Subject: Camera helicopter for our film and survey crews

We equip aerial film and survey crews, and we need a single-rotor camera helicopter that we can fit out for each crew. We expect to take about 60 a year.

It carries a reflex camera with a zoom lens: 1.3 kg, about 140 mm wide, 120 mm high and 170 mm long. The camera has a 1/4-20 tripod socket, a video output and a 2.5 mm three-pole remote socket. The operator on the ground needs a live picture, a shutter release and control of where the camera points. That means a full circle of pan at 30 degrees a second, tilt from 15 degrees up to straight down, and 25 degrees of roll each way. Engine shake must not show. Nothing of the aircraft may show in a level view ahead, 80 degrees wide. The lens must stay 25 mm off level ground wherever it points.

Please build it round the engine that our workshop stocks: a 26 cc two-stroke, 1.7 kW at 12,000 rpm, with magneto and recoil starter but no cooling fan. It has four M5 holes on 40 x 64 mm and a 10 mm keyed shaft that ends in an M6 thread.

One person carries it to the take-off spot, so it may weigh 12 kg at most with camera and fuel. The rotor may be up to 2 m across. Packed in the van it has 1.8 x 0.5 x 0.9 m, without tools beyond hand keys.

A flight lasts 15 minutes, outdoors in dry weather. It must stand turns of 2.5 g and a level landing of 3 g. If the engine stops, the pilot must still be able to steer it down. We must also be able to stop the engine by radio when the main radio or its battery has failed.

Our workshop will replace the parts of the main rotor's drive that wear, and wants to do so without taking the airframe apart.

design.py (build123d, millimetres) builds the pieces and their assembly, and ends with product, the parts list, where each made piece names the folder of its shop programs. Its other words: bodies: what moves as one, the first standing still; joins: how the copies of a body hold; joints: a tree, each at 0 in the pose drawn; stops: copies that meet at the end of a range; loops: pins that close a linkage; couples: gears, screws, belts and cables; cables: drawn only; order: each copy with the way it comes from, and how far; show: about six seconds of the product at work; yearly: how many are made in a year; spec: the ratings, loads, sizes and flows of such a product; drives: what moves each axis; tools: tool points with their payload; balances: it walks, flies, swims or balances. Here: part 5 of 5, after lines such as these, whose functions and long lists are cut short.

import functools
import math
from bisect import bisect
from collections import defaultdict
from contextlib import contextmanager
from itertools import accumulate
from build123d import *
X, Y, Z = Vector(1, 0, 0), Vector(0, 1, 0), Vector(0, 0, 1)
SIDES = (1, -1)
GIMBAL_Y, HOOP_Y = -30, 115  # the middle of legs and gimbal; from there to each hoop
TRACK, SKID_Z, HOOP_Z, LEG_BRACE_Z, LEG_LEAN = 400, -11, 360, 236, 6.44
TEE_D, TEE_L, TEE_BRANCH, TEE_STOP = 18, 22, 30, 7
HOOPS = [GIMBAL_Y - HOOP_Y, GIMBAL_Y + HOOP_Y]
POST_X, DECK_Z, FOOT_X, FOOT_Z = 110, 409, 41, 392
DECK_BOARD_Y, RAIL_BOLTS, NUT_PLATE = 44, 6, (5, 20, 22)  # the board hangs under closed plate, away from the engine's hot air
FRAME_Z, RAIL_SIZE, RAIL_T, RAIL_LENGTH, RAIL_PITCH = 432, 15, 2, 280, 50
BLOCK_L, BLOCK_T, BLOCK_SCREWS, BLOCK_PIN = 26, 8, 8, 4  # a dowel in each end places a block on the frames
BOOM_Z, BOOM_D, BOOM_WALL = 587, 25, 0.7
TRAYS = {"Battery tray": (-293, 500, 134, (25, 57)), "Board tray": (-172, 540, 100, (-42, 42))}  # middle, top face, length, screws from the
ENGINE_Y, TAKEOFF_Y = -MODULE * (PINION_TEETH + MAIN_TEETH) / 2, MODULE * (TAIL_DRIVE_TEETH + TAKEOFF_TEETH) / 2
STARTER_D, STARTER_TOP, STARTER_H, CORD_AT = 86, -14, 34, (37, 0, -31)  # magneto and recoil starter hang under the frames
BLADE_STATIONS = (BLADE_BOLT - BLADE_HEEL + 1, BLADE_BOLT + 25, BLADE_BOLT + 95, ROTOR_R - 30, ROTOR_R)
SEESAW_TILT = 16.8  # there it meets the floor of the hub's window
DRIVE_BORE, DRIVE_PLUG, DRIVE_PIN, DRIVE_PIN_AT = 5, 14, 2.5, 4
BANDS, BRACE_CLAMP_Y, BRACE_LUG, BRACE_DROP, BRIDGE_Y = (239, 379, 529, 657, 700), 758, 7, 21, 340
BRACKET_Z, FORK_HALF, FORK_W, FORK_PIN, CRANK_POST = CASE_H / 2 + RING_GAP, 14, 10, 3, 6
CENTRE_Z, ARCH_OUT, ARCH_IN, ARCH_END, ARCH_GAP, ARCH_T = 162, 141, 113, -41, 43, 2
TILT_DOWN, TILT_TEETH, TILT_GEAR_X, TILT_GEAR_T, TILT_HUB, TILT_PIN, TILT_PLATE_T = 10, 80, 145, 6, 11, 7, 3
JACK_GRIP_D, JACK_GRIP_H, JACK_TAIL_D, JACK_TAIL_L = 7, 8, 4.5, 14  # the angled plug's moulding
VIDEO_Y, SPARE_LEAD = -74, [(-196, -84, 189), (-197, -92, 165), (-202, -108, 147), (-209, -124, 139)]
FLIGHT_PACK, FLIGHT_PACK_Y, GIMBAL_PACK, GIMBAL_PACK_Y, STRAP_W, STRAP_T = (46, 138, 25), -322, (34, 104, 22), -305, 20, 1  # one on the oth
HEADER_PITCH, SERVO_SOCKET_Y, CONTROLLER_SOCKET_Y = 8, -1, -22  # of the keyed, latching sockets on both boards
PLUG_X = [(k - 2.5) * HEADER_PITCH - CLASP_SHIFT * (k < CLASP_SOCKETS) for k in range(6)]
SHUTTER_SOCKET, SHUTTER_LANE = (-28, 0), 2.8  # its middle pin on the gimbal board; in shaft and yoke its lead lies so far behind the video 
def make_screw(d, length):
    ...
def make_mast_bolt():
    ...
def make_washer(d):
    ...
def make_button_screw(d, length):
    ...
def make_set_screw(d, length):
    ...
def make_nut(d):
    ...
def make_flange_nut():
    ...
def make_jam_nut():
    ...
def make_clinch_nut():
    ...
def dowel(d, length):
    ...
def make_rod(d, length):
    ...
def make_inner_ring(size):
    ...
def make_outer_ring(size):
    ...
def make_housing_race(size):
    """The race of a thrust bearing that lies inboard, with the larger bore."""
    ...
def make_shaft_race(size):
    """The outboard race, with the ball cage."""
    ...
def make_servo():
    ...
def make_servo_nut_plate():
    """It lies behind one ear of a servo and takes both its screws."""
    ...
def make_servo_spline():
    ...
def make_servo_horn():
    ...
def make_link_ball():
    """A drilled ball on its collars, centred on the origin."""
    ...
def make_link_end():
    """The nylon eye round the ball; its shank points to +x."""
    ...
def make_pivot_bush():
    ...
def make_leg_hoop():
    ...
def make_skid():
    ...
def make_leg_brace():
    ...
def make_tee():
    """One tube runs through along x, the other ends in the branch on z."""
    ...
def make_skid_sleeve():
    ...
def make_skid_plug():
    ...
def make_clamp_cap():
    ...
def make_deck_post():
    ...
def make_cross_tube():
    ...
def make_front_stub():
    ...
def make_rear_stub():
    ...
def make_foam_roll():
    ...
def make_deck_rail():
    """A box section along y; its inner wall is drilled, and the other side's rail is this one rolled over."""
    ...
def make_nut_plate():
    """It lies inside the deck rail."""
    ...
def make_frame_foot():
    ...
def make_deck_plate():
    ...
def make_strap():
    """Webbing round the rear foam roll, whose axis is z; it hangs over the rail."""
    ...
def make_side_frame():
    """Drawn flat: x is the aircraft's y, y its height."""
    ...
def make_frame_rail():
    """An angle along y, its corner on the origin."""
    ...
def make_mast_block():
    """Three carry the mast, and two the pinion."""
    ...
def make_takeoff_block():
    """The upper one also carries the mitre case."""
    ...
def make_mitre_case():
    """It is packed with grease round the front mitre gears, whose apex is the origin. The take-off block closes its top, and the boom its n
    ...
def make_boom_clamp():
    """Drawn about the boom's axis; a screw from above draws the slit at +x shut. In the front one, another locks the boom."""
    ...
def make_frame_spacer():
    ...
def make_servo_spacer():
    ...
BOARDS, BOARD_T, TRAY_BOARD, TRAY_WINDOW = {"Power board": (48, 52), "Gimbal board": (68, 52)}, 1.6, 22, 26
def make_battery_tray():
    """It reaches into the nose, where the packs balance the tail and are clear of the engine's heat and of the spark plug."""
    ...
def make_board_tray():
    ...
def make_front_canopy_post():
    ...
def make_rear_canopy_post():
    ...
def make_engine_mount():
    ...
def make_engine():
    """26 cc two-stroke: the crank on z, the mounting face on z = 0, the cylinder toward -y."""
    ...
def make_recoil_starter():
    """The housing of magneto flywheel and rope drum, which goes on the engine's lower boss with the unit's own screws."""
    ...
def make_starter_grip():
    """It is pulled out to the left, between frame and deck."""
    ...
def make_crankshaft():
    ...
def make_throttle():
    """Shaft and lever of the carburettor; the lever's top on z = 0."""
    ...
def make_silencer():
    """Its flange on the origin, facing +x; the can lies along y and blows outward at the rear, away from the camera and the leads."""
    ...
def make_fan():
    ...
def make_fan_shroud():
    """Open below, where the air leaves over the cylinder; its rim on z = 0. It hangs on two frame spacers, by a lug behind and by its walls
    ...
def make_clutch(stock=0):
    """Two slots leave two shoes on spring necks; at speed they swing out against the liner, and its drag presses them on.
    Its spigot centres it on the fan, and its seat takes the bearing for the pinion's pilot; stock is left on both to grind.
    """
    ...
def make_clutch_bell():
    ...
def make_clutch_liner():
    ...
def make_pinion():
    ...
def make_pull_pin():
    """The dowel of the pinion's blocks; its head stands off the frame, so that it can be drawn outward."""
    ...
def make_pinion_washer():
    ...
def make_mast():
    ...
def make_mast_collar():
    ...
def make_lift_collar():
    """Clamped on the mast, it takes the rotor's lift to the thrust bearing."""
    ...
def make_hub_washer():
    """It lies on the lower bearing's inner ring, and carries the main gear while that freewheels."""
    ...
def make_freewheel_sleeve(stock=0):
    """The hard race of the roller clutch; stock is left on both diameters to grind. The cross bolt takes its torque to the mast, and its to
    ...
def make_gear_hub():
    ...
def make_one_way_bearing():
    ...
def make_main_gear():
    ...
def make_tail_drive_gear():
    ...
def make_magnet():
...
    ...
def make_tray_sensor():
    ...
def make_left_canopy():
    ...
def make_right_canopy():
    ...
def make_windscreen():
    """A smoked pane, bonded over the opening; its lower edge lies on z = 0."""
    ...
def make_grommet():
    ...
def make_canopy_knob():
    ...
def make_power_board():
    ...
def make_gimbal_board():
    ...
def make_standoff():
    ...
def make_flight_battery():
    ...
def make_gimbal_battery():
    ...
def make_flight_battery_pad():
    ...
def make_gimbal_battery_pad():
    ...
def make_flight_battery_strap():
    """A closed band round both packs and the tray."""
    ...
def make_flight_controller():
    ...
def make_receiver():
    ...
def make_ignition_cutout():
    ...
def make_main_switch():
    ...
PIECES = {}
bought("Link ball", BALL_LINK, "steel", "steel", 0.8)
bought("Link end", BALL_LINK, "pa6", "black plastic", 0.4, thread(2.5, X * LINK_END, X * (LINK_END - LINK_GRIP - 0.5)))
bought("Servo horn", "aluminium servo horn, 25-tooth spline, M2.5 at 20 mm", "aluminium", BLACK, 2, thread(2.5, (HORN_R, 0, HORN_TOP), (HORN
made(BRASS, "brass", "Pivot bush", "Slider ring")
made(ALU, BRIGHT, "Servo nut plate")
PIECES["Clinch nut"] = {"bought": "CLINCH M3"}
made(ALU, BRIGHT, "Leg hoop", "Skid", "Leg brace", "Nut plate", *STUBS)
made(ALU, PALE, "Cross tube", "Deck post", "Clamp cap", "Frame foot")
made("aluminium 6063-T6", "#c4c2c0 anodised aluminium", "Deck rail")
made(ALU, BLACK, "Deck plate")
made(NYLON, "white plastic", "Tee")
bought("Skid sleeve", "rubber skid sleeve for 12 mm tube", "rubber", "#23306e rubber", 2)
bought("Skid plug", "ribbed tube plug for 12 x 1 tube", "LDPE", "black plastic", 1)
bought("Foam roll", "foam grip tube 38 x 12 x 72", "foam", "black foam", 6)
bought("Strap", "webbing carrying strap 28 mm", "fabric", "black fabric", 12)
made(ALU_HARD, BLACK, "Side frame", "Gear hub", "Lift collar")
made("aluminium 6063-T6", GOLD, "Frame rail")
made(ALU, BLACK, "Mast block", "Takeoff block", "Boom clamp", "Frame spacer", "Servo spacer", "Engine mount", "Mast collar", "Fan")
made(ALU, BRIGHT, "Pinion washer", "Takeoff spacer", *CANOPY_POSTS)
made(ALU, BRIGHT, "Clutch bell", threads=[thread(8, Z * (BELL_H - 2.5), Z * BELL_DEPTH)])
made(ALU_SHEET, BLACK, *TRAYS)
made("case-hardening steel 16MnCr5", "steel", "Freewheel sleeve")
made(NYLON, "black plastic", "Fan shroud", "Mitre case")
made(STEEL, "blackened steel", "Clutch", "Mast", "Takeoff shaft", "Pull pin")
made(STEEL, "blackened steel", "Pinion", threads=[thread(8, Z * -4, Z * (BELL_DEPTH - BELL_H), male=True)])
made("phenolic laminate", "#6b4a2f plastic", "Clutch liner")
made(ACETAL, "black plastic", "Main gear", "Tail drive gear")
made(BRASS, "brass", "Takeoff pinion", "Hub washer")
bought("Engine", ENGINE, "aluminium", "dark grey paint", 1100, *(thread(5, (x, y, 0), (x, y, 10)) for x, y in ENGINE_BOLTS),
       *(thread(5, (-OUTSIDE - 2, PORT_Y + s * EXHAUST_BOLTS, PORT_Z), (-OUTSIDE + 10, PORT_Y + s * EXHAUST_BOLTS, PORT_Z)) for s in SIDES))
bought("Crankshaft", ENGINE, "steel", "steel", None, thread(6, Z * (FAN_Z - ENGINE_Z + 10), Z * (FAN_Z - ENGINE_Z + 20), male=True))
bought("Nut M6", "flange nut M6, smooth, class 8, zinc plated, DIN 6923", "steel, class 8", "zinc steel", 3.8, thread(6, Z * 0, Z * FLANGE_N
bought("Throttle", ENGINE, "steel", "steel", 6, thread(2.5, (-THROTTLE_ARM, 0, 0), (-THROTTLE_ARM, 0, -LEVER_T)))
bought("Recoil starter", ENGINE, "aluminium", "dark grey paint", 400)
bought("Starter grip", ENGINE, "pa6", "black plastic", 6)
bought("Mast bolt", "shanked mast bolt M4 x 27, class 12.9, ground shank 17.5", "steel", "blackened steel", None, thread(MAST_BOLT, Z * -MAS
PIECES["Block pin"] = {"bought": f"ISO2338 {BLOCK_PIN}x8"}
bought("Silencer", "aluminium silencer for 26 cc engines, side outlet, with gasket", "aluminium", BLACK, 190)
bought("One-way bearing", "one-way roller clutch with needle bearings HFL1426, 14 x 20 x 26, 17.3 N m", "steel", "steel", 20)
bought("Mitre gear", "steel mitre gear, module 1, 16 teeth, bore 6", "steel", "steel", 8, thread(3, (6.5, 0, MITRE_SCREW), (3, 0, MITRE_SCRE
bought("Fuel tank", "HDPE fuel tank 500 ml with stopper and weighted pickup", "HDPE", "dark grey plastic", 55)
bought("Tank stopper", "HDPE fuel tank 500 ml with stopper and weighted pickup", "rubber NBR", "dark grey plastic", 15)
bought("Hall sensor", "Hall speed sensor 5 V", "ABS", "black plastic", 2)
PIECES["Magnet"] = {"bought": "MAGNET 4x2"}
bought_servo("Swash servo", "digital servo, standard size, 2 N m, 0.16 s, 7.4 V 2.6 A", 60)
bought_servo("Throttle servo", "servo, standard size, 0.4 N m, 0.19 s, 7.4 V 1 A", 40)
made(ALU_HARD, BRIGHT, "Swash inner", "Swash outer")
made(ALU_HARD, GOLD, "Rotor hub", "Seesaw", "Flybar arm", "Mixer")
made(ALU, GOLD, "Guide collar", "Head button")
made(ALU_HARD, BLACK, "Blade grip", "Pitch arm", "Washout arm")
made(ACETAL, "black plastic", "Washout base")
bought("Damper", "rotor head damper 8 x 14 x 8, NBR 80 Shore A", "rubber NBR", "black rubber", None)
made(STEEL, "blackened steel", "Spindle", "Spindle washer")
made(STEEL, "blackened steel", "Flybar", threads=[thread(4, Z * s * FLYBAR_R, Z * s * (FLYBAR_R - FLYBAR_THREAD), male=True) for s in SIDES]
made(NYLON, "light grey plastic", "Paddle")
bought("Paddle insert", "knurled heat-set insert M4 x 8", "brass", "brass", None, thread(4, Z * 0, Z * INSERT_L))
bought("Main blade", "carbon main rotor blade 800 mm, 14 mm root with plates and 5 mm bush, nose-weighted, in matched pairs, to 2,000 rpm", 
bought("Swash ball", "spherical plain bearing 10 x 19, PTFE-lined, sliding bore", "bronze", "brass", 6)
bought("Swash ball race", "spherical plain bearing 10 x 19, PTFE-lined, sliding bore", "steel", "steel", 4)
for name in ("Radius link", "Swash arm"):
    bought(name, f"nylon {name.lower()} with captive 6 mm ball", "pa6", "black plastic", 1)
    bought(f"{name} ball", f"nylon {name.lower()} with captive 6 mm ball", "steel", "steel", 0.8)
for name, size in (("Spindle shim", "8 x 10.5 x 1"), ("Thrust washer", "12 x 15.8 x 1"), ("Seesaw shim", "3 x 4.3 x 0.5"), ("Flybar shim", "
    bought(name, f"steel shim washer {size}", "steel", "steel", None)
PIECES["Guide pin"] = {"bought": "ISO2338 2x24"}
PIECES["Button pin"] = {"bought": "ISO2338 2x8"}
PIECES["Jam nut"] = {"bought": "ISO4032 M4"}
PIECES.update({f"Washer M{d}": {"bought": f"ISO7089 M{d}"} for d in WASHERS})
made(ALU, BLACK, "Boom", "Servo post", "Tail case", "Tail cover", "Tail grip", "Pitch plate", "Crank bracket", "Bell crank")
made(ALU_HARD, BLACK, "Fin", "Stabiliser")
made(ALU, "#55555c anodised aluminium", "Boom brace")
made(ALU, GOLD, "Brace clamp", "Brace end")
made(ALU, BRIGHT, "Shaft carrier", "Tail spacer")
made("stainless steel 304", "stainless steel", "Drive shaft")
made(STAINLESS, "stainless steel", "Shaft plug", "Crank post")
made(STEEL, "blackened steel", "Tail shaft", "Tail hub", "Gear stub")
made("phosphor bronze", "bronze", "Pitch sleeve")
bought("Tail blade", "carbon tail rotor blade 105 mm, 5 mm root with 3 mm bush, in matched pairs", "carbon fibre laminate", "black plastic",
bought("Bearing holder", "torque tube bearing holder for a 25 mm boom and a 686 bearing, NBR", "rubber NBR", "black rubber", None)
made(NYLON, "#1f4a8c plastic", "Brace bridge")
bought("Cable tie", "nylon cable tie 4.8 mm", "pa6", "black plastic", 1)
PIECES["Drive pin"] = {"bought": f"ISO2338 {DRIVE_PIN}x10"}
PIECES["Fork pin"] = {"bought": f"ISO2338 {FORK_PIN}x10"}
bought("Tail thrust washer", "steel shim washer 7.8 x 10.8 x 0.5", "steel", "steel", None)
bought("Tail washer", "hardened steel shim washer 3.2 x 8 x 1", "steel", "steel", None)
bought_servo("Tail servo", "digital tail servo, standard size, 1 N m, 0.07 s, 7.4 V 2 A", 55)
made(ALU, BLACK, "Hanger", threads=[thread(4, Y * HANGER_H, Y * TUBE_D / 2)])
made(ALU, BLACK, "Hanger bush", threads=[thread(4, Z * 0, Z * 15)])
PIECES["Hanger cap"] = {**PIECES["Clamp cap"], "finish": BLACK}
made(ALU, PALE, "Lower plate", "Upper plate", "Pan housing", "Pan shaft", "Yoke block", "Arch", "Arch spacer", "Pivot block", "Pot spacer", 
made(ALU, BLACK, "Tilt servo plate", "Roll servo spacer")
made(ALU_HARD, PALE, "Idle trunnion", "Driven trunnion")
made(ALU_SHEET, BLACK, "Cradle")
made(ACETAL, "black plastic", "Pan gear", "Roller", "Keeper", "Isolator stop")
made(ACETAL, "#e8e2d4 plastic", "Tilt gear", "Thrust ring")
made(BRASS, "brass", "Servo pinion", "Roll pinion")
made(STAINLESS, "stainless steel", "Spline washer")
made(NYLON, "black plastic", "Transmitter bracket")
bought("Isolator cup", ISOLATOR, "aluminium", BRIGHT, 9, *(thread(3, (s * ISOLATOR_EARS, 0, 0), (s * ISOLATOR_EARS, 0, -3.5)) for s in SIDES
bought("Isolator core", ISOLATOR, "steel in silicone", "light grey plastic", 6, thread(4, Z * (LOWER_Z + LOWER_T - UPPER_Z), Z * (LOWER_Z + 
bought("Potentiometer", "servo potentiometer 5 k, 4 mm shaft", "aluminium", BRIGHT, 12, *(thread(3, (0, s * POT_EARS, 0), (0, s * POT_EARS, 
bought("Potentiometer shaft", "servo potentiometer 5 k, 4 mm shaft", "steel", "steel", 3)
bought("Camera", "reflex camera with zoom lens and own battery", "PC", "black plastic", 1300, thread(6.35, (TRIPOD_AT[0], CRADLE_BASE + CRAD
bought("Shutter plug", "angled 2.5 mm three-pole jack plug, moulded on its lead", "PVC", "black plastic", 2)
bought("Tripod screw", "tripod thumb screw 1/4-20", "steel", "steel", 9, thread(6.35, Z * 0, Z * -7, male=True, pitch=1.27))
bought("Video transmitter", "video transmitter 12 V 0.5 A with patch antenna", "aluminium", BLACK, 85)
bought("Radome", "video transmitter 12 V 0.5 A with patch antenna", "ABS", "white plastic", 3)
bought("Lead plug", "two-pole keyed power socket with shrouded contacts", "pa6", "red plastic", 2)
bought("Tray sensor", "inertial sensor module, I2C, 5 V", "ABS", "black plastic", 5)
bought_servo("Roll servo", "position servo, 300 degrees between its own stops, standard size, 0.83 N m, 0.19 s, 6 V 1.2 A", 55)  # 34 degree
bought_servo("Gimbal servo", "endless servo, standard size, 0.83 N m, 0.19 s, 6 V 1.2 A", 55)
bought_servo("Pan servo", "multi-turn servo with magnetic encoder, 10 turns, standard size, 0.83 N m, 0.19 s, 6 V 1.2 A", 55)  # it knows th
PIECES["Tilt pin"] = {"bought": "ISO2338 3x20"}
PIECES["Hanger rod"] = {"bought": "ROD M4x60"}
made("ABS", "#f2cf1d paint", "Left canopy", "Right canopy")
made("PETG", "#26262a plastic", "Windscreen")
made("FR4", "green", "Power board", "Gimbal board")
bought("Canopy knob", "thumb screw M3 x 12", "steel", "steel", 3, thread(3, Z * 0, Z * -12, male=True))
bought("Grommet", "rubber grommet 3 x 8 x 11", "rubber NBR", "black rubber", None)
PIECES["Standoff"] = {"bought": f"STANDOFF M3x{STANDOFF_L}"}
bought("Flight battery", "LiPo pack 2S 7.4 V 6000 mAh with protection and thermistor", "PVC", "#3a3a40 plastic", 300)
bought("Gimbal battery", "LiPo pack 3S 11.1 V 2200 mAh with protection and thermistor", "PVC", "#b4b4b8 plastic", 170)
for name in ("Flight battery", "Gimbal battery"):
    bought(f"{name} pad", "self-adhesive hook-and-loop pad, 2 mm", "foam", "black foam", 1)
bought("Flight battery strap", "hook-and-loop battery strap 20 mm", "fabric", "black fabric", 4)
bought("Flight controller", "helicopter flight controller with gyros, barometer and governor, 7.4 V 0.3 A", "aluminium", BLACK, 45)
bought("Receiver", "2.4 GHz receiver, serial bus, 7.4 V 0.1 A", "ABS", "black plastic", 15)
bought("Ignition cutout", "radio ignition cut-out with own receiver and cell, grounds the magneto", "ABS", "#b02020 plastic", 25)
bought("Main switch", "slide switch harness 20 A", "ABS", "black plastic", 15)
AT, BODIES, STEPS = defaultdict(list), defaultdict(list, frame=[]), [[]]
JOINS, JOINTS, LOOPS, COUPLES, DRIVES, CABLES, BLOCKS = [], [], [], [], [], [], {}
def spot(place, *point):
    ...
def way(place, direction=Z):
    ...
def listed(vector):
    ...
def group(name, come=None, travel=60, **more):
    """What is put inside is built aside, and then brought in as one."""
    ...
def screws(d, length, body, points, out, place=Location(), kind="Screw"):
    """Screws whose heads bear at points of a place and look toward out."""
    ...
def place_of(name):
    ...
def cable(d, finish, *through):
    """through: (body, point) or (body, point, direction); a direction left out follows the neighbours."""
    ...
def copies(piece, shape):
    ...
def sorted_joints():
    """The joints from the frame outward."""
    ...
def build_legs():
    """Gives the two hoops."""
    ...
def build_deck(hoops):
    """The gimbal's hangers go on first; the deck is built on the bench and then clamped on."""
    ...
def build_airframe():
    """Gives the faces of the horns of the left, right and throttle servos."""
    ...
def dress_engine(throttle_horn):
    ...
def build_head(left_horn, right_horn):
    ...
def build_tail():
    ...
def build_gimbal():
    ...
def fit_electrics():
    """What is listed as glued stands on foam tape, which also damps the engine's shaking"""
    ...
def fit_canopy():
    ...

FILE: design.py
def lay_cables():
    """Each lead is drawn as one sheath: two cores for power, three for a servo or the shutter, four for the tray sensor, and braid over it at the frames' edges"""
    fixed = lambda *points: [("frame", p) for p in points]
    power_y = TRAYS["Board tray"][0] + TRAY_BOARD
    servo_lead, header = "#3a2a22 plastic", lambda k: fixed(*((k * HEADER_PITCH, y, z) for y, z in ((-128, 575), (power_y + SERVO_SOCKET_Y + 5, 572), (power_y + SERVO_SOCKET_Y, 558))))
    cable(4, "red plastic", *fixed((8, -253, 520), (10, -238, 528), (24, -234, 548), (40, -222, 552), (44, -190, 540), (40, -150, 527), (38, -127, 520)))
    cable(4, "red plastic", *fixed((38, -97, 520), (41, -80, 527), (43, -82, 548), (31, -94, 556), (2, -100, 566), (-9.5, -118, 567), (-9.5, -130, 558)))
    cable(3, servo_lead, *fixed((0, power_y + CONTROLLER_SOCKET_Y, 558), (0, -175, 570), (0, -189, 570), (0, -195, 556)))
    cable(2, servo_lead, *fixed((-38, -244, 483), (-40, -240, 530), (-31, -238, 551), (-14, -234, 553), (-10, -219, 549)))
    for s in SIDES:
        cable(2.2, servo_lead, *fixed((s * 6, -70.3, 614), (s * 6, -80, 602), (s * 6, -105, 584)), *header(s))
    cable(2.2, servo_lead, *fixed((-40, 50, 621), (-39, 30, 612), (-39, -20, 599), (-39, -70, 586), (-31, -92, 577), (-12, -110, 575)), *header(0))
    cable(2.2, servo_lead, *fixed((8, -168, 512), (10, -152, 524), (12, -118, 529), (12, -106, 548), (12, -114, 566)), *header(2))
    under = BOOM_Z - BOOM_D / 2 - 1.8
    cable(2.2, servo_lead, *fixed((0, 926.7, 526), (0, 900, 538), (0, 850, 566), (0, 795, 566), (0, BRACE_CLAMP_Y, 557), (0, 725, 570)), *(("frame", (0, y, under), -Y) for y in BANDS[::-1]),
          *fixed((0, 150, 568), (-8, 112, 564), (-31, 89, 561), (-43, 68, 570), (-43, 20, 591), (-43, -20, 592), (-43, -70, 578), (-31, -97, 567), (-14, -114, 568)), *header(-2))
    cable(1.6, "black plastic", *fixed((-26, -22, 572), (-25, -28, 583), (-22, -60, 585), (-20, -110, 584), (-18, -175, 572), (-16, -195, 556)))
    cable(1.6, "black plastic", *fixed((37, -226, 460), (39, -200, 442), (32, -191, 429.5), (12, -160, 430), (0, -120, 423), (0, ENGINE_Y - STARTER_D / 2, 423)))
    # Fuel: feed to the carburettor's own pump; the vent, which loops above the tank and ends in the open; and the filler, plugged and clipped to the frame
    cable(5, "#3a5fb0 plastic", *fixed((5.2, 192, 453), (16, 214, 455), (40, 202, 457), (44, 150, 456), (44, 20, 454), (48, -70, 455), (53, -103, 462)))
    cable(5, "#3a5fb0 plastic", *fixed((-5.2, 192, 453), (-8, 210, 462), (-10, 214, 486), (-10, 234, 490), (-6, 262, 458), (0, 320, 440)))
    cable(5, "red plastic", *fixed((0, 192, 444), (6, 224, 448), (30, 226, 470), (44, 190, 488), (42, 160, 498), (32, 148, 502)))
    # Gimbal: six leads go down the hollow pan shaft and along between the arches. Four bow round a trunnion to the ring, in a span that is longer than any tilt
    # draws it. Three of these go on in a loop through the roll axis behind the camera, where rolling only twists them.
    board_y = GIMBAL_Y + DECK_BOARD_Y
    plug = lambda k: ("frame", (PLUG_X[k], board_y + 17.5, 371), -Z)
    cable(4, "red plastic", *fixed((8, GIMBAL_PACK_Y + GIMBAL_PACK[1] / 2, 544), (14, -244, 554), (36, -240, 556), (48, -226, 540), (49, -214, 500), (48, -208, 460), (50, -186, 446), (53, -158, 440), (56, -136, 425),
                                   (58, -115, 411), (59, -85, 392), (54, -50, 370), (32, board_y - 21, 358), (14, board_y - 21, 360), (9, board_y - 21, 371)))
    cable(2.2, servo_lead, plug(5), *fixed((PLUG_X[5], 38, 358), (22, 60, 352), (24, 76, 342), (25, 82, 324), (24, 70, 305), (10.1, 58, 303)))
    centre = Pos(0, GIMBAL_Y, CENTRE_Z)
    ring = centre * Rot(X=90 + TILT_DOWN)
    on_ring = lambda body, *points: [(body, spot(ring, *p)) for p in points]
    on_yoke = lambda *points: [("pan", spot(centre, *p)) for p in points]
    behind = lambda s: [*on_yoke((s * 104, 0, 72), (s * 105, -3, 52)), ("pan", spot(centre, s * 104, 8, 41), (-s * 0.2, 1, -0.1)), ("tilt", spot(ring, s * 100, -36, -14), way(ring, Vector(-s * 0.7, -0.4, 0.6))),
                        *on_ring("tilt", (s * 84, -44, -14), (s * 74, -42, -38))]
    ahead = [*on_yoke((-99, -4, 72), (-102, 0, 50)), ("pan", spot(centre, -104, -11, 37), (0.1, -1, 0.1)), ("tilt", spot(ring, -104, -38, 44), way(ring, Vector(0, -0.8, -0.6)))]
    for k, y, end in ((3, -4.2, ahead + on_ring("tilt", (-104, -57.7, 40))),
                      (4, -1.4, on_yoke((-101, -1, 88), (-110, 0, 79.3))),
                      (1, 1.4, on_yoke((-112, 4, 95), (-145, 4, 98), (-166, 2, 60), (-165, 0, 11))),
                      (2, 4.2, behind(-1) + on_ring("tilt", (-64, -24, -64), (-36, 0, -68)) + on_ring("roll", (0, 0, -66), (4, -30, -62), (-14, -56, -54), (-25, -55, -36), (-25, -53, -21)))):
        cable(2.2, servo_lead, plug(k), *fixed((PLUG_X[k] * 0.8, board_y + 4, 358), (y, -12, 361)), ("frame", (0, GIMBAL_Y + y, 348), -Z), ("pan", (0, GIMBAL_Y + y, 285), -Z), *on_yoke((-9, y, 116.5), (-34, y, 117), (-66, y, 108), (-90, y, 90)), *end)
    cable(2, "black plastic", *fixed((-204, -24, 205), (-200, -8, 215), (-180, -2, 290), (-140, 0, 345), (-70, -12, 360), (-12, -22, 366), (2, -25, 361)), ("frame", (2.5, GIMBAL_Y, 348), -Z), ("pan", (2.5, GIMBAL_Y, 285), -Z),  # video
          ("pan", (9, GIMBAL_Y, 278.5), X), *on_yoke((34, 0, 117), (66, 0, 108), (90, 0, 90)), *behind(1), *on_ring("tilt", (64, -30, -68), (32, -16, -76)),
          *on_ring("roll", (0, 0, -74), (14, 22, -68), (54, 12, -60), (76, -6, -46), (65, -10, -36)))
    # The shutter lead keeps beside the video lead, from the pan shaft to the camera.
    socket_x, socket_y, lane = SHUTTER_SOCKET[0], board_y - SHUTTER_SOCKET[1], SHUTTER_LANE
    jack = place_of("Shutter plug-1")
    cable(2, "black plastic", ("frame", (socket_x, socket_y, 374), -Z), *fixed((socket_x + 2, socket_y - 3, 360), (-14, 2, 353), (11, 7, 351), (18, -4, 352), (6, -21, 358)),
          ("frame", (2.5, GIMBAL_Y + lane, 348), -Z), ("pan", (2.5, GIMBAL_Y + lane, 286), -Z), ("pan", (13.5, GIMBAL_Y + lane, 275), X),
          *on_yoke((34, lane, 115), (66, lane, 108), (90, lane, 90), (106, 2, 73), (108, -2, 53)), ("pan", spot(centre, 106, 10, 42), (-0.2, 1, -0.1)),
          ("tilt", spot(ring, 96, -39, -16), way(ring, Vector(-0.7, -0.4, 0.6))), *on_ring("tilt", (84, -47, -16), (75, -45, -38), (66, -31, -70), (33, -16, -79)),
          *on_ring("roll", (0, 0, -77), (14, 24, -72), (54, 14, -67)), ("roll", spot(jack, JACK_TAIL_L, 0, JACK_GRIP_H / 2), way(jack, -X)))
    cable(2, servo_lead, *fixed((-38, -236, 457), (-39, -226, 441), (-31, -198, 430), (-24, -155, 429), (-32, -120, 412), (-52, -98, 402), (-57, -76, 388), (-48, -20, 364), (-30, board_y + 8, 358)), plug(0))
    cable(3, "black plastic", *fixed((-28, board_y - 9, 371), (-34, board_y - 12, 358), (-70, -20, 355), (-140, -70, 345), (-176, -118, 295), (-194, -122, 250), (-204, -120, 225)))
    cable(3, "red plastic", *fixed(*SPARE_LEAD))  # the transmitter's spare plug lead
    for s in SIDES:  # elastic cord round foam roll and deck rail
        for y in (HOOPS[0] - 36, HOOPS[1] + 26):
            cable(3, "black rubber", *fixed(*((s * x, y, z) for x, z in ((110, 429.6), (126, 422), (133, 402), (135, 374), (124, 362), (108, 372), (92, 398), (94, 422), (108, 429.6)))))


HOOP_COPIES = build_legs()
build_deck(HOOP_COPIES)
build_gimbal()
with group("airframe", Z, 60):
    LEFT_HORN, RIGHT_HORN, THROTTLE_HORN = build_airframe()
screws(4, 10, "frame", [(s * FOOT_X, y, FRAME_Z + RAIL_T) for s in SIDES for y in HOOPS], Z)
dress_engine(THROTTLE_HORN)
build_tail()
build_head(LEFT_HORN, RIGHT_HORN)
fit_electrics()
fit_canopy()
lay_cables()

GROUND = SKID_Z - TEE_D / 2  # where the skids stand as drawn; from here on it is z = 0
for places in AT.values():
    places[:] = [Pos(0, 0, -GROUND) * place for place in places]
for point in [*(j["at"] for j in JOINTS + LOOPS), *(t[1] for c in CABLES for t in c["through"])]:
    point[2] -= GROUND


def flying(turns, collective=0, nose_down=0, yaw=0, throttle=0, **gimbal):
    rise = -collective
    return {"main rotor": -360 * turns, "left servo": rise - nose_down / 2, "right servo": nose_down / 2 - rise, "rear servo": -rise - nose_down,
            "seesaw": nose_down / 2, "tail servo": yaw, "throttle servo": throttle, **gimbal}


if __name__ == "__main__":
    assembly = Compound(children=[
        *copies("Leg hoop", make_leg_hoop()),  # Leg hoop
        *copies("Tee", make_tee()),  # Tee
        *copies("Leg brace", make_leg_brace()),  # Leg brace
        *copies("Transmitter bracket", make_transmitter_bracket()),  # Transmitter bracket
        *copies("Skid", make_skid()),  # Skid
        *copies("Skid plug", make_skid_plug()),  # Skid plug
        *copies("Skid sleeve", make_skid_sleeve()),  # Skid sleeve
        *copies("Hanger", make_hanger()),  # Hanger
        *copies("Hanger cap", make_clamp_cap()),  # Hanger cap
        *copies("Deck plate", make_deck_plate()),  # Deck plate
        *copies("Standoff", make_standoff()),  # Standoff
        *copies("Gimbal board", make_gimbal_board()),  # Gimbal board
        *copies("Gimbal battery pad", make_gimbal_battery_pad()),  # Gimbal battery pad
        *copies("Gimbal battery", make_gimbal_battery()),  # Gimbal battery
        *copies("Frame foot", make_frame_foot()),  # Frame foot
        *copies("Cross tube", make_cross_tube()),  # Cross tube
        *copies("Deck post", make_deck_post()),  # Deck post
        *copies("Deck rail", make_deck_rail()),  # Deck rail
        *copies("Nut plate", make_nut_plate()),  # Nut plate
        *copies("Front stub", make_front_stub()),  # Front stub
        *copies("Foam roll", make_foam_roll()),  # Foam roll
        *copies("Rear stub", make_rear_stub()),  # Rear stub
        *copies("Clamp cap", make_clamp_cap()),  # Clamp cap
        *copies("Strap", make_strap()),  # Strap
        *copies("Hanger rod", make_rod(4, 60)),  # Hanger rod
        *copies("Hanger bush", make_hanger_bush()),  # Hanger bush
        *copies("Upper plate", make_upper_plate()),  # Upper plate
        *copies("Pan housing", make_pan_housing()),  # Pan housing
        *copies("Pan servo", make_servo()),  # Pan servo
        *copies("Pan servo spline", make_servo_spline()),  # Pan servo spline
        *copies("Pan shaft", make_pan_shaft()),  # Pan shaft
        *copies("Pan gear", make_pan_gear()),  # Pan gear
        *copies("Servo pinion", make_servo_pinion()),  # Servo pinion
        *copies("Spline washer", make_spline_washer()),  # Spline washer
        *copies("Isolator cup", make_isolator_cup()),  # Isolator cup
        *copies("Isolator core", make_isolator_core()),  # Isolator core
        *copies("Lower plate", make_lower_plate()),  # Lower plate
        *copies("Isolator stop", make_isolator_stop()),  # Isolator stop
        *copies("Rear ring", make_rear_ring()),  # Rear ring
        *copies("Ring spacer", make_ring_spacer()),  # Ring spacer
        *copies("Roller", make_roller()),  # Roller
        *copies("Keeper", make_keeper()),  # Keeper
        *copies("Roll ring", make_roll_ring()),  # Roll ring
        *copies("Thrust ring", make_thrust_ring()),  # Thrust ring
        *copies("Idle trunnion", make_idle_trunnion()),  # Idle trunnion
        *copies("Driven trunnion", make_driven_trunnion()),  # Driven trunnion
        *copies("Front ring", make_front_ring()),  # Front ring
        *copies("Roll servo spacer", make_roll_servo_spacer()),  # Roll servo spacer
        *copies("Roll servo", make_servo()),  # Roll servo
        *copies("Roll servo spline", make_servo_spline()),  # Roll servo spline
        *copies("Gimbal servo", make_servo()),  # Gimbal servo
        *copies("Gimbal servo spline", make_servo_spline()),  # Gimbal servo spline
        *copies("Roll pinion", make_roll_pinion()),  # Roll pinion
        *copies("Cradle", make_cradle()),  # Cradle
        *copies("Tray sensor", make_tray_sensor()),  # Tray sensor
        *copies("Pivot block", make_pivot_block()),  # Pivot block
        *copies("Tilt servo plate", make_tilt_servo_plate()),  # Tilt servo plate
        *copies("Pot spacer", make_pot_spacer()),  # Pot spacer
        *copies("Tilt gear", make_tilt_gear()),  # Tilt gear
        *copies("Tilt pin", make_tilt_pin()),  # Tilt pin
        *copies("Pot plate", make_pot_plate()),  # Pot plate
        *copies("Potentiometer", make_potentiometer()),  # Potentiometer
        *copies("Potentiometer shaft", make_potentiometer_shaft()),  # Potentiometer shaft
        *copies("Arch", make_arch()),  # Arch
        *copies("Yoke block", make_yoke_block()),  # Yoke block
        *copies("Arch spacer", make_arch_spacer()),  # Arch spacer
        *copies("Camera", make_camera()),  # Camera
        *copies("Tripod screw", make_tripod_screw()),  # Tripod screw
        *copies("Shutter plug", make_shutter_plug()),  # Shutter plug
        *copies("Video transmitter", make_video_transmitter()),  # Video transmitter
        *copies("Radome", make_radome()),  # Radome
        *copies("Lead plug", make_lead_plug()),  # Lead plug
        *copies("Side frame", make_side_frame()),  # Side frame
        *copies("Clinch nut", make_clinch_nut()),  # Clinch nut
        *copies("Front canopy post", make_front_canopy_post()),  # Front canopy post
        *copies("Rear canopy post", make_rear_canopy_post()),  # Rear canopy post
        *copies("Servo spacer", make_servo_spacer()),  # Servo spacer
        *copies("Swash servo", make_servo()),  # Swash servo
        *copies("Swash servo spline", make_servo_spline()),  # Swash servo spline
        *copies("Servo nut plate", make_servo_nut_plate()),  # Servo nut plate
        *copies("Servo horn", make_servo_horn()),  # Servo horn
        *copies("Swash arm", make_swash_arm()),  # Swash arm
        *copies("Swash arm ball", make_link_ball()),  # Swash arm ball
        *copies("Pivot bush", make_pivot_bush()),  # Pivot bush
        *copies("Engine mount", make_engine_mount()),  # Engine mount
        *copies("Engine", make_engine()),  # Engine
        *copies("Crankshaft", make_crankshaft()),  # Crankshaft
        *copies("Throttle", make_throttle()),  # Throttle
        *copies("Recoil starter", make_recoil_starter()),  # Recoil starter
        *copies("Starter grip", make_starter_grip()),  # Starter grip
        *copies("Fan", make_fan()),  # Fan
        *copies("Clutch", make_clutch()),  # Clutch
        *copies("Fan shroud", make_fan_shroud()),  # Fan shroud
        *copies("Frame spacer", make_frame_spacer()),  # Frame spacer
        *copies("Battery tray", make_battery_tray()),  # Battery tray
        *copies("Board tray", make_board_tray()),  # Board tray
        *copies("Hall sensor", make_hall_sensor()),  # Hall sensor
        *copies("Pinion", make_pinion()),  # Pinion
        *copies("Mast block", make_mast_block()),  # Mast block
        *copies("Block pin", dowel(BLOCK_PIN, 8)),  # Block pin
        *copies("Pull pin", make_pull_pin()),  # Pull pin
        *copies("Pinion washer", make_pinion_washer()),  # Pinion washer
        *copies("Clutch bell", make_clutch_bell()),  # Clutch bell
        *copies("Clutch liner", make_clutch_liner()),  # Clutch liner
        *copies("Hub washer", make_hub_washer()),  # Hub washer
        *copies("Gear hub", make_gear_hub()),  # Gear hub
        *copies("One-way bearing", make_one_way_bearing()),  # One-way bearing
        *copies("Main gear", make_main_gear()),  # Main gear
        *copies("Freewheel sleeve", make_freewheel_sleeve()),  # Freewheel sleeve
        *copies("Tail drive gear", make_tail_drive_gear()),  # Tail drive gear
        *copies("Magnet", make_magnet()),  # Magnet
        *copies("Mast", make_mast()),  # Mast
        *copies("Mast bolt", make_mast_bolt()),  # Mast bolt
        *copies("Mast collar", make_mast_collar()),  # Mast collar
        *copies("Lift collar", make_lift_collar()),  # Lift collar
        *copies("Takeoff shaft", make_takeoff_shaft()),  # Takeoff shaft
        *copies("Takeoff spacer", make_takeoff_spacer()),  # Takeoff spacer
        *copies("Takeoff pinion", make_takeoff_pinion()),  # Takeoff pinion
        *copies("Mitre gear", make_mitre_gear()),  # Mitre gear
        *copies("Mitre case", make_mitre_case()),  # Mitre case
        *copies("Takeoff block", make_takeoff_block()),  # Takeoff block
        *copies("Boom clamp", make_boom_clamp()),  # Boom clamp
        *copies("Fuel tank", make_fuel_tank()),  # Fuel tank
        *copies("Tank stopper", make_tank_stopper()),  # Tank stopper
        *copies("Throttle servo", make_servo()),  # Throttle servo
        *copies("Throttle servo spline", make_servo_spline()),  # Throttle servo spline
        *copies("Frame rail", make_frame_rail()),  # Frame rail
        *copies("Silencer", make_silencer()),  # Silencer
        *copies("Link end", make_link_end()),  # Link end
        *copies("Link ball", make_link_ball()),  # Link ball
        *copies("Drive shaft", make_drive_shaft()),  # Drive shaft
        *copies("Shaft plug", make_shaft_plug()),  # Shaft plug
        *copies("Drive pin", dowel(DRIVE_PIN, 10)),  # Drive pin
        *copies("Bearing holder", make_bearing_holder()),  # Bearing holder
        *copies("Shaft carrier", make_shaft_carrier()),  # Shaft carrier
        *copies("Gear stub", make_gear_stub()),  # Gear stub
        *copies("Boom", make_boom()),  # Boom
        *copies("Cable tie", make_cable_tie()),  # Cable tie
        *copies("Brace clamp", make_brace_clamp()),  # Brace clamp
        *copies("Stabiliser", make_stabiliser()),  # Stabiliser
        *copies("Boom brace", make_boom_brace()),  # Boom brace
        *copies("Brace end", make_brace_end()),  # Brace end
        *copies("Brace bridge", make_brace_bridge()),  # Brace bridge
        *copies("Servo post", make_servo_post()),  # Servo post
        *copies("Tail servo", make_servo()),  # Tail servo
        *copies("Tail servo spline", make_servo_spline()),  # Tail servo spline
        *copies("Tail case", make_tail_case()),  # Tail case
        *copies("Tail shaft", make_tail_shaft()),  # Tail shaft
        *copies("Tail spacer", make_tail_spacer()),  # Tail spacer
        *copies("Tail cover", make_tail_cover()),  # Tail cover
        *copies("Fin", make_fin()),  # Fin
        *copies("Slider ring", make_slider_ring()),  # Slider ring
        *copies("Fork pin", dowel(FORK_PIN, 10)),  # Fork pin
        *copies("Pitch sleeve", make_pitch_sleeve()),  # Pitch sleeve
        *copies("Pitch plate", make_pitch_plate()),  # Pitch plate
        *copies("Radius link", make_radius_link()),  # Radius link
        *copies("Radius link ball", make_link_ball()),  # Radius link ball
        *copies("Tail hub", make_tail_hub()),  # Tail hub
        *copies("Tail grip", make_tail_grip()),  # Tail grip
        *copies("Tail thrust washer", make_tail_thrust_washer()),  # Tail thrust washer
        *copies("Tail washer", make_tail_washer()),  # Tail washer
        *copies("Tail blade", make_tail_blade()),  # Tail blade
        *copies("Crank bracket", make_crank_bracket()),  # Crank bracket
        *copies("Crank post", make_crank_post()),  # Crank post
        *copies("Bell crank", make_bell_crank()),  # Bell crank
        *copies("Swash inner", make_swash_inner()),  # Swash inner
        *copies("Swash ball", make_swash_ball()),  # Swash ball
        *copies("Swash ball race", make_swash_ball_race()),  # Swash ball race
        *copies("Swash outer", make_swash_outer()),  # Swash outer
        *copies("Washout base", make_washout_base()),  # Washout base
        *copies("Washout arm", make_washout_arm()),  # Washout arm
        *copies("Guide collar", make_guide_collar()),  # Guide collar
        *copies("Guide pin", make_guide_pin()),  # Guide pin
        *copies("Rotor hub", make_rotor_hub()),  # Rotor hub
        *copies("Button pin", make_button_pin()),  # Button pin
        *copies("Head button", make_head_button()),  # Head button
        *copies("Seesaw", make_seesaw()),  # Seesaw
        *copies("Seesaw shim", make_seesaw_shim()),  # Seesaw shim
        *copies("Flybar", make_flybar()),  # Flybar
        *copies("Flybar shim", make_flybar_shim()),  # Flybar shim
        *copies("Flybar arm", make_flybar_arm()),  # Flybar arm
        *copies("Jam nut", make_jam_nut()),  # Jam nut
        *copies("Paddle", make_paddle()),  # Paddle
        *copies("Paddle insert", make_paddle_insert()),  # Paddle insert
        *copies("Mixer", make_mixer()),  # Mixer
        *copies("Damper", make_damper()),  # Damper
        *copies("Spindle", make_spindle()),  # Spindle
        *copies("Spindle shim", make_spindle_shim()),  # Spindle shim
        *copies("Blade grip", make_blade_grip()),  # Blade grip
        *copies("Pitch arm", make_pitch_arm()),  # Pitch arm
        *copies("Thrust washer", make_thrust_washer()),  # Thrust washer
        *copies("Spindle washer", make_spindle_washer()),  # Spindle washer
        *copies("Main blade", make_main_blade()),  # Main blade
        *copies("Flight battery pad", make_flight_battery_pad()),  # Flight battery pad
        *copies("Flight battery", make_flight_battery()),  # Flight battery
        *copies("Flight battery strap", make_flight_battery_strap()),  # Flight battery strap
        *copies("Power board", make_power_board()),  # Power board
        *copies("Flight controller", make_flight_controller()),  # Flight controller
        *copies("Receiver", make_receiver()),  # Receiver
        *copies("Ignition cutout", make_ignition_cutout()),  # Ignition cutout
        *copies("Main switch", make_main_switch()),  # Main switch
        *copies("Left canopy", make_left_canopy()),  # Left canopy
        *copies("Right canopy", make_right_canopy()),  # Right canopy
        *copies("Windscreen", make_windscreen()),  # Windscreen
        *copies("Grommet", make_grommet()),  # Grommet
        *copies("Canopy knob", make_canopy_knob()),  # Canopy knob
        *copies("Bearing 683 inner", make_inner_ring("683")),  # Bearing 683 inner
        *copies("Bearing 683 outer", make_outer_ring("683")),  # Bearing 683 outer
        *copies("Bearing 684 inner", make_inner_ring("684")),  # Bearing 684 inner
        *copies("Bearing 684 outer", make_outer_ring("684")),  # Bearing 684 outer
        *copies("Bearing 685 inner", make_inner_ring("685")),  # Bearing 685 inner
        *copies("Bearing 685 outer", make_outer_ring("685")),  # Bearing 685 outer
        *copies("Bearing 686 inner", make_inner_ring("686")),  # Bearing 686 inner
        *copies("Bearing 686 outer", make_outer_ring("686")),  # Bearing 686 outer
        *copies("Bearing 688 inner", make_inner_ring("688")),  # Bearing 688 inner
        *copies("Bearing 688 outer", make_outer_ring("688")),  # Bearing 688 outer
        *copies("Bearing 6800 inner", make_inner_ring("6800")),  # Bearing 6800 inner
        *copies("Bearing 6800 outer", make_outer_ring("6800")),  # Bearing 6800 outer
        *copies("Bearing 6804 inner", make_inner_ring("6804")),  # Bearing 6804 inner
        *copies("Bearing 6804 outer", make_outer_ring("6804")),  # Bearing 6804 outer
        *copies("Bearing 6805 inner", make_inner_ring("6805")),  # Bearing 6805 inner
        *copies("Bearing 6805 outer", make_outer_ring("6805")),  # Bearing 6805 outer
        *copies("Button screw M2.5x10", make_button_screw(2.5, 10)),  # Button screw M2.5x10
        *copies("Button screw M3x6", make_button_screw(3, 6)),  # Button screw M3x6
        *copies("Button screw M3x8", make_button_screw(3, 8)),  # Button screw M3x8
        *copies("Button screw M3x10", make_button_screw(3, 10)),  # Button screw M3x10
        *copies("Button screw M3x12", make_button_screw(3, 12)),  # Button screw M3x12
        *copies("Button screw M3x14", make_button_screw(3, 14)),  # Button screw M3x14
        *copies("Button screw M3x20", make_button_screw(3, 20)),  # Button screw M3x20
        *copies("Button screw M4x10", make_button_screw(4, 10)),  # Button screw M4x10
        *copies("Button screw M4x16", make_button_screw(4, 16)),  # Button screw M4x16
        *copies("Nut M3", make_nut(3)),  # Nut M3
        *copies("Nut M4", make_nut(4)),  # Nut M4
        *copies("Nut M5", make_nut(5)),  # Nut M5
        *copies("Nut M6", make_flange_nut()),  # Nut M6
        *copies("Rod M2.5x18", make_rod(2.5, 18)),  # Rod M2.5x18
        *copies("Rod M2.5x27", make_rod(2.5, 27)),  # Rod M2.5x27
        *copies("Rod M2.5x43", make_rod(2.5, 43)),  # Rod M2.5x43
        *copies("Rod M2.5x46", make_rod(2.5, 46)),  # Rod M2.5x46
        *copies("Rod M2.5x73", make_rod(2.5, 73)),  # Rod M2.5x73
        *copies("Screw M2.5x12", make_screw(2.5, 12)),  # Screw M2.5x12
        *copies("Screw M3x6", make_screw(3, 6)),  # Screw M3x6
        *copies("Screw M3x8", make_screw(3, 8)),  # Screw M3x8
        *copies("Screw M3x10", make_screw(3, 10)),  # Screw M3x10
        *copies("Screw M3x12", make_screw(3, 12)),  # Screw M3x12
        *copies("Screw M3x16", make_screw(3, 16)),  # Screw M3x16
        *copies("Screw M3x20", make_screw(3, 20)),  # Screw M3x20
        *copies("Screw M3x25", make_screw(3, 25)),  # Screw M3x25
        *copies("Screw M4x8", make_screw(4, 8)),  # Screw M4x8
        *copies("Screw M4x10", make_screw(4, 10)),  # Screw M4x10
        *copies("Screw M4x16", make_screw(4, 16)),  # Screw M4x16
        *copies("Screw M5x12", make_screw(5, 12)),  # Screw M5x12
        *copies("Screw M5x16", make_screw(5, 16)),  # Screw M5x16
        *copies("Screw M5x35", make_screw(5, 35)),  # Screw M5x35
        *copies("Screw M5x65", make_screw(5, 65)),  # Screw M5x65
        *copies("Set screw M3x4", make_set_screw(3, 4)),  # Set screw M3x4
        *copies("Set screw M3x6", make_set_screw(3, 6)),  # Set screw M3x6
        *copies("Set screw M4x5", make_set_screw(4, 5)),  # Set screw M4x5
        *copies("Thrust F5-10M housing race", make_housing_race("F5-10M")),  # Thrust F5-10M housing race
        *copies("Thrust F5-10M shaft race", make_shaft_race("F5-10M")),  # Thrust F5-10M shaft race
        *copies("Thrust F8-16M housing race", make_housing_race("F8-16M")),  # Thrust F8-16M housing race
        *copies("Thrust F8-16M shaft race", make_shaft_race("F8-16M")),  # Thrust F8-16M shaft race
        *copies("Thrust 51100 housing race", make_housing_race("51100")),  # Thrust 51100 housing race
        *copies("Thrust 51100 shaft race", make_shaft_race("51100")),  # Thrust 51100 shaft race
        *copies("Washer M2.5", make_washer(2.5)),  # Washer M2.5
        *copies("Washer M3", make_washer(3)),  # Washer M3
    ])

product = {
    "name": "Single-rotor camera helicopter",
    "yearly": 60,
    "pieces": PIECES,
    "bodies": BODIES,
    "joins": JOINS,
    "joints": sorted_joints(),
    "stops": [{"joint": "seesaw", "at": s * SEESAW_TILT, "between": ["Seesaw-1", "Rotor hub-1"]} for s in SIDES],
    "loops": LOOPS,
    "couples": COUPLES,
    "drives": DRIVES,
    # Flight rail: 2S pack, 7.4 V, 12 A peak, through the main switch to the power board's 15 A fuse. Its sockets, each behind a fuse of its own, feed the three swashplate
    # servos (2.6 A each), the tail servo (2 A), the throttle servo (1 A) and the flight controller, which gives their pulses, feeds the receiver and reads the Hall sensor.
    # Engine: its own magneto; the radio cut-out grounds it, and so stops both rotors.
    # Gimbal rail: 3S pack, 11.1 V, 3 A peak, to the gimbal board's 5 A fuse. It feeds the video transmitter (0.5 A) and a 6 V, 5 A converter for the pan, tilt and roll
    # servos (1.2 A each); its controller gives their pulses and reads the tilt potentiometer and the tray sensor. The pan and roll servos know their own angle.
    # Camera: its own battery. On a spare channel of the receiver's bus, the gimbal controller closes focus and release through a dual optocoupler (4 mA a half, from 5 V)
    # and the shutter lead to the camera's remote socket.
    "cables": CABLES,
    "order": STEPS[0],
    "tools": [{"on": "Cradle-1", "at": [0, GIMBAL_Y, CENTRE_Z - GROUND], "payload_kg": 1.3}],
    "balances": True,
    "show": [{"move": flying(1, -12, throttle=-20), "seconds": 1, "steady": True},
             {"move": flying(2.5, 20, yaw=18, throttle=24, pan=-90, tilt=25), "seconds": 1.5, "steady": True},
             {"move": flying(4, 4, 14, -18, 10, pan=0, tilt=70, roll=20), "seconds": 1.5, "steady": True},
             {"move": flying(5, 4, -14, 0, 10, pan=95, tilt=10, roll=-20), "seconds": 1, "steady": True},
             {"move": flying(6, pan=0, tilt=0, roll=0), "seconds": 1, "steady": True}],
    "spec": {"grams": 10500,
             "mates": [["Tripod screw-1", "1/4-20"]],
             "loads": [{"joint": "main rotor", "newton_metres": 11},
                       {"on": "Rotor hub-1", "newtons": 290, "way": [0, 0, 1]},  # the lift in a 2.5 g turn
                       # a blade's pull at 1,400 rpm; in flight the other blade balances it through the spindle
                       *({"on": f"Main blade-{k}", "newtons": 3100, "way": listed(way(place, X)), "at": listed(spot(place, BLADE_STATIONS[1], 0, 0))} for k, place in enumerate(AT["Main blade"], 1))]},
}
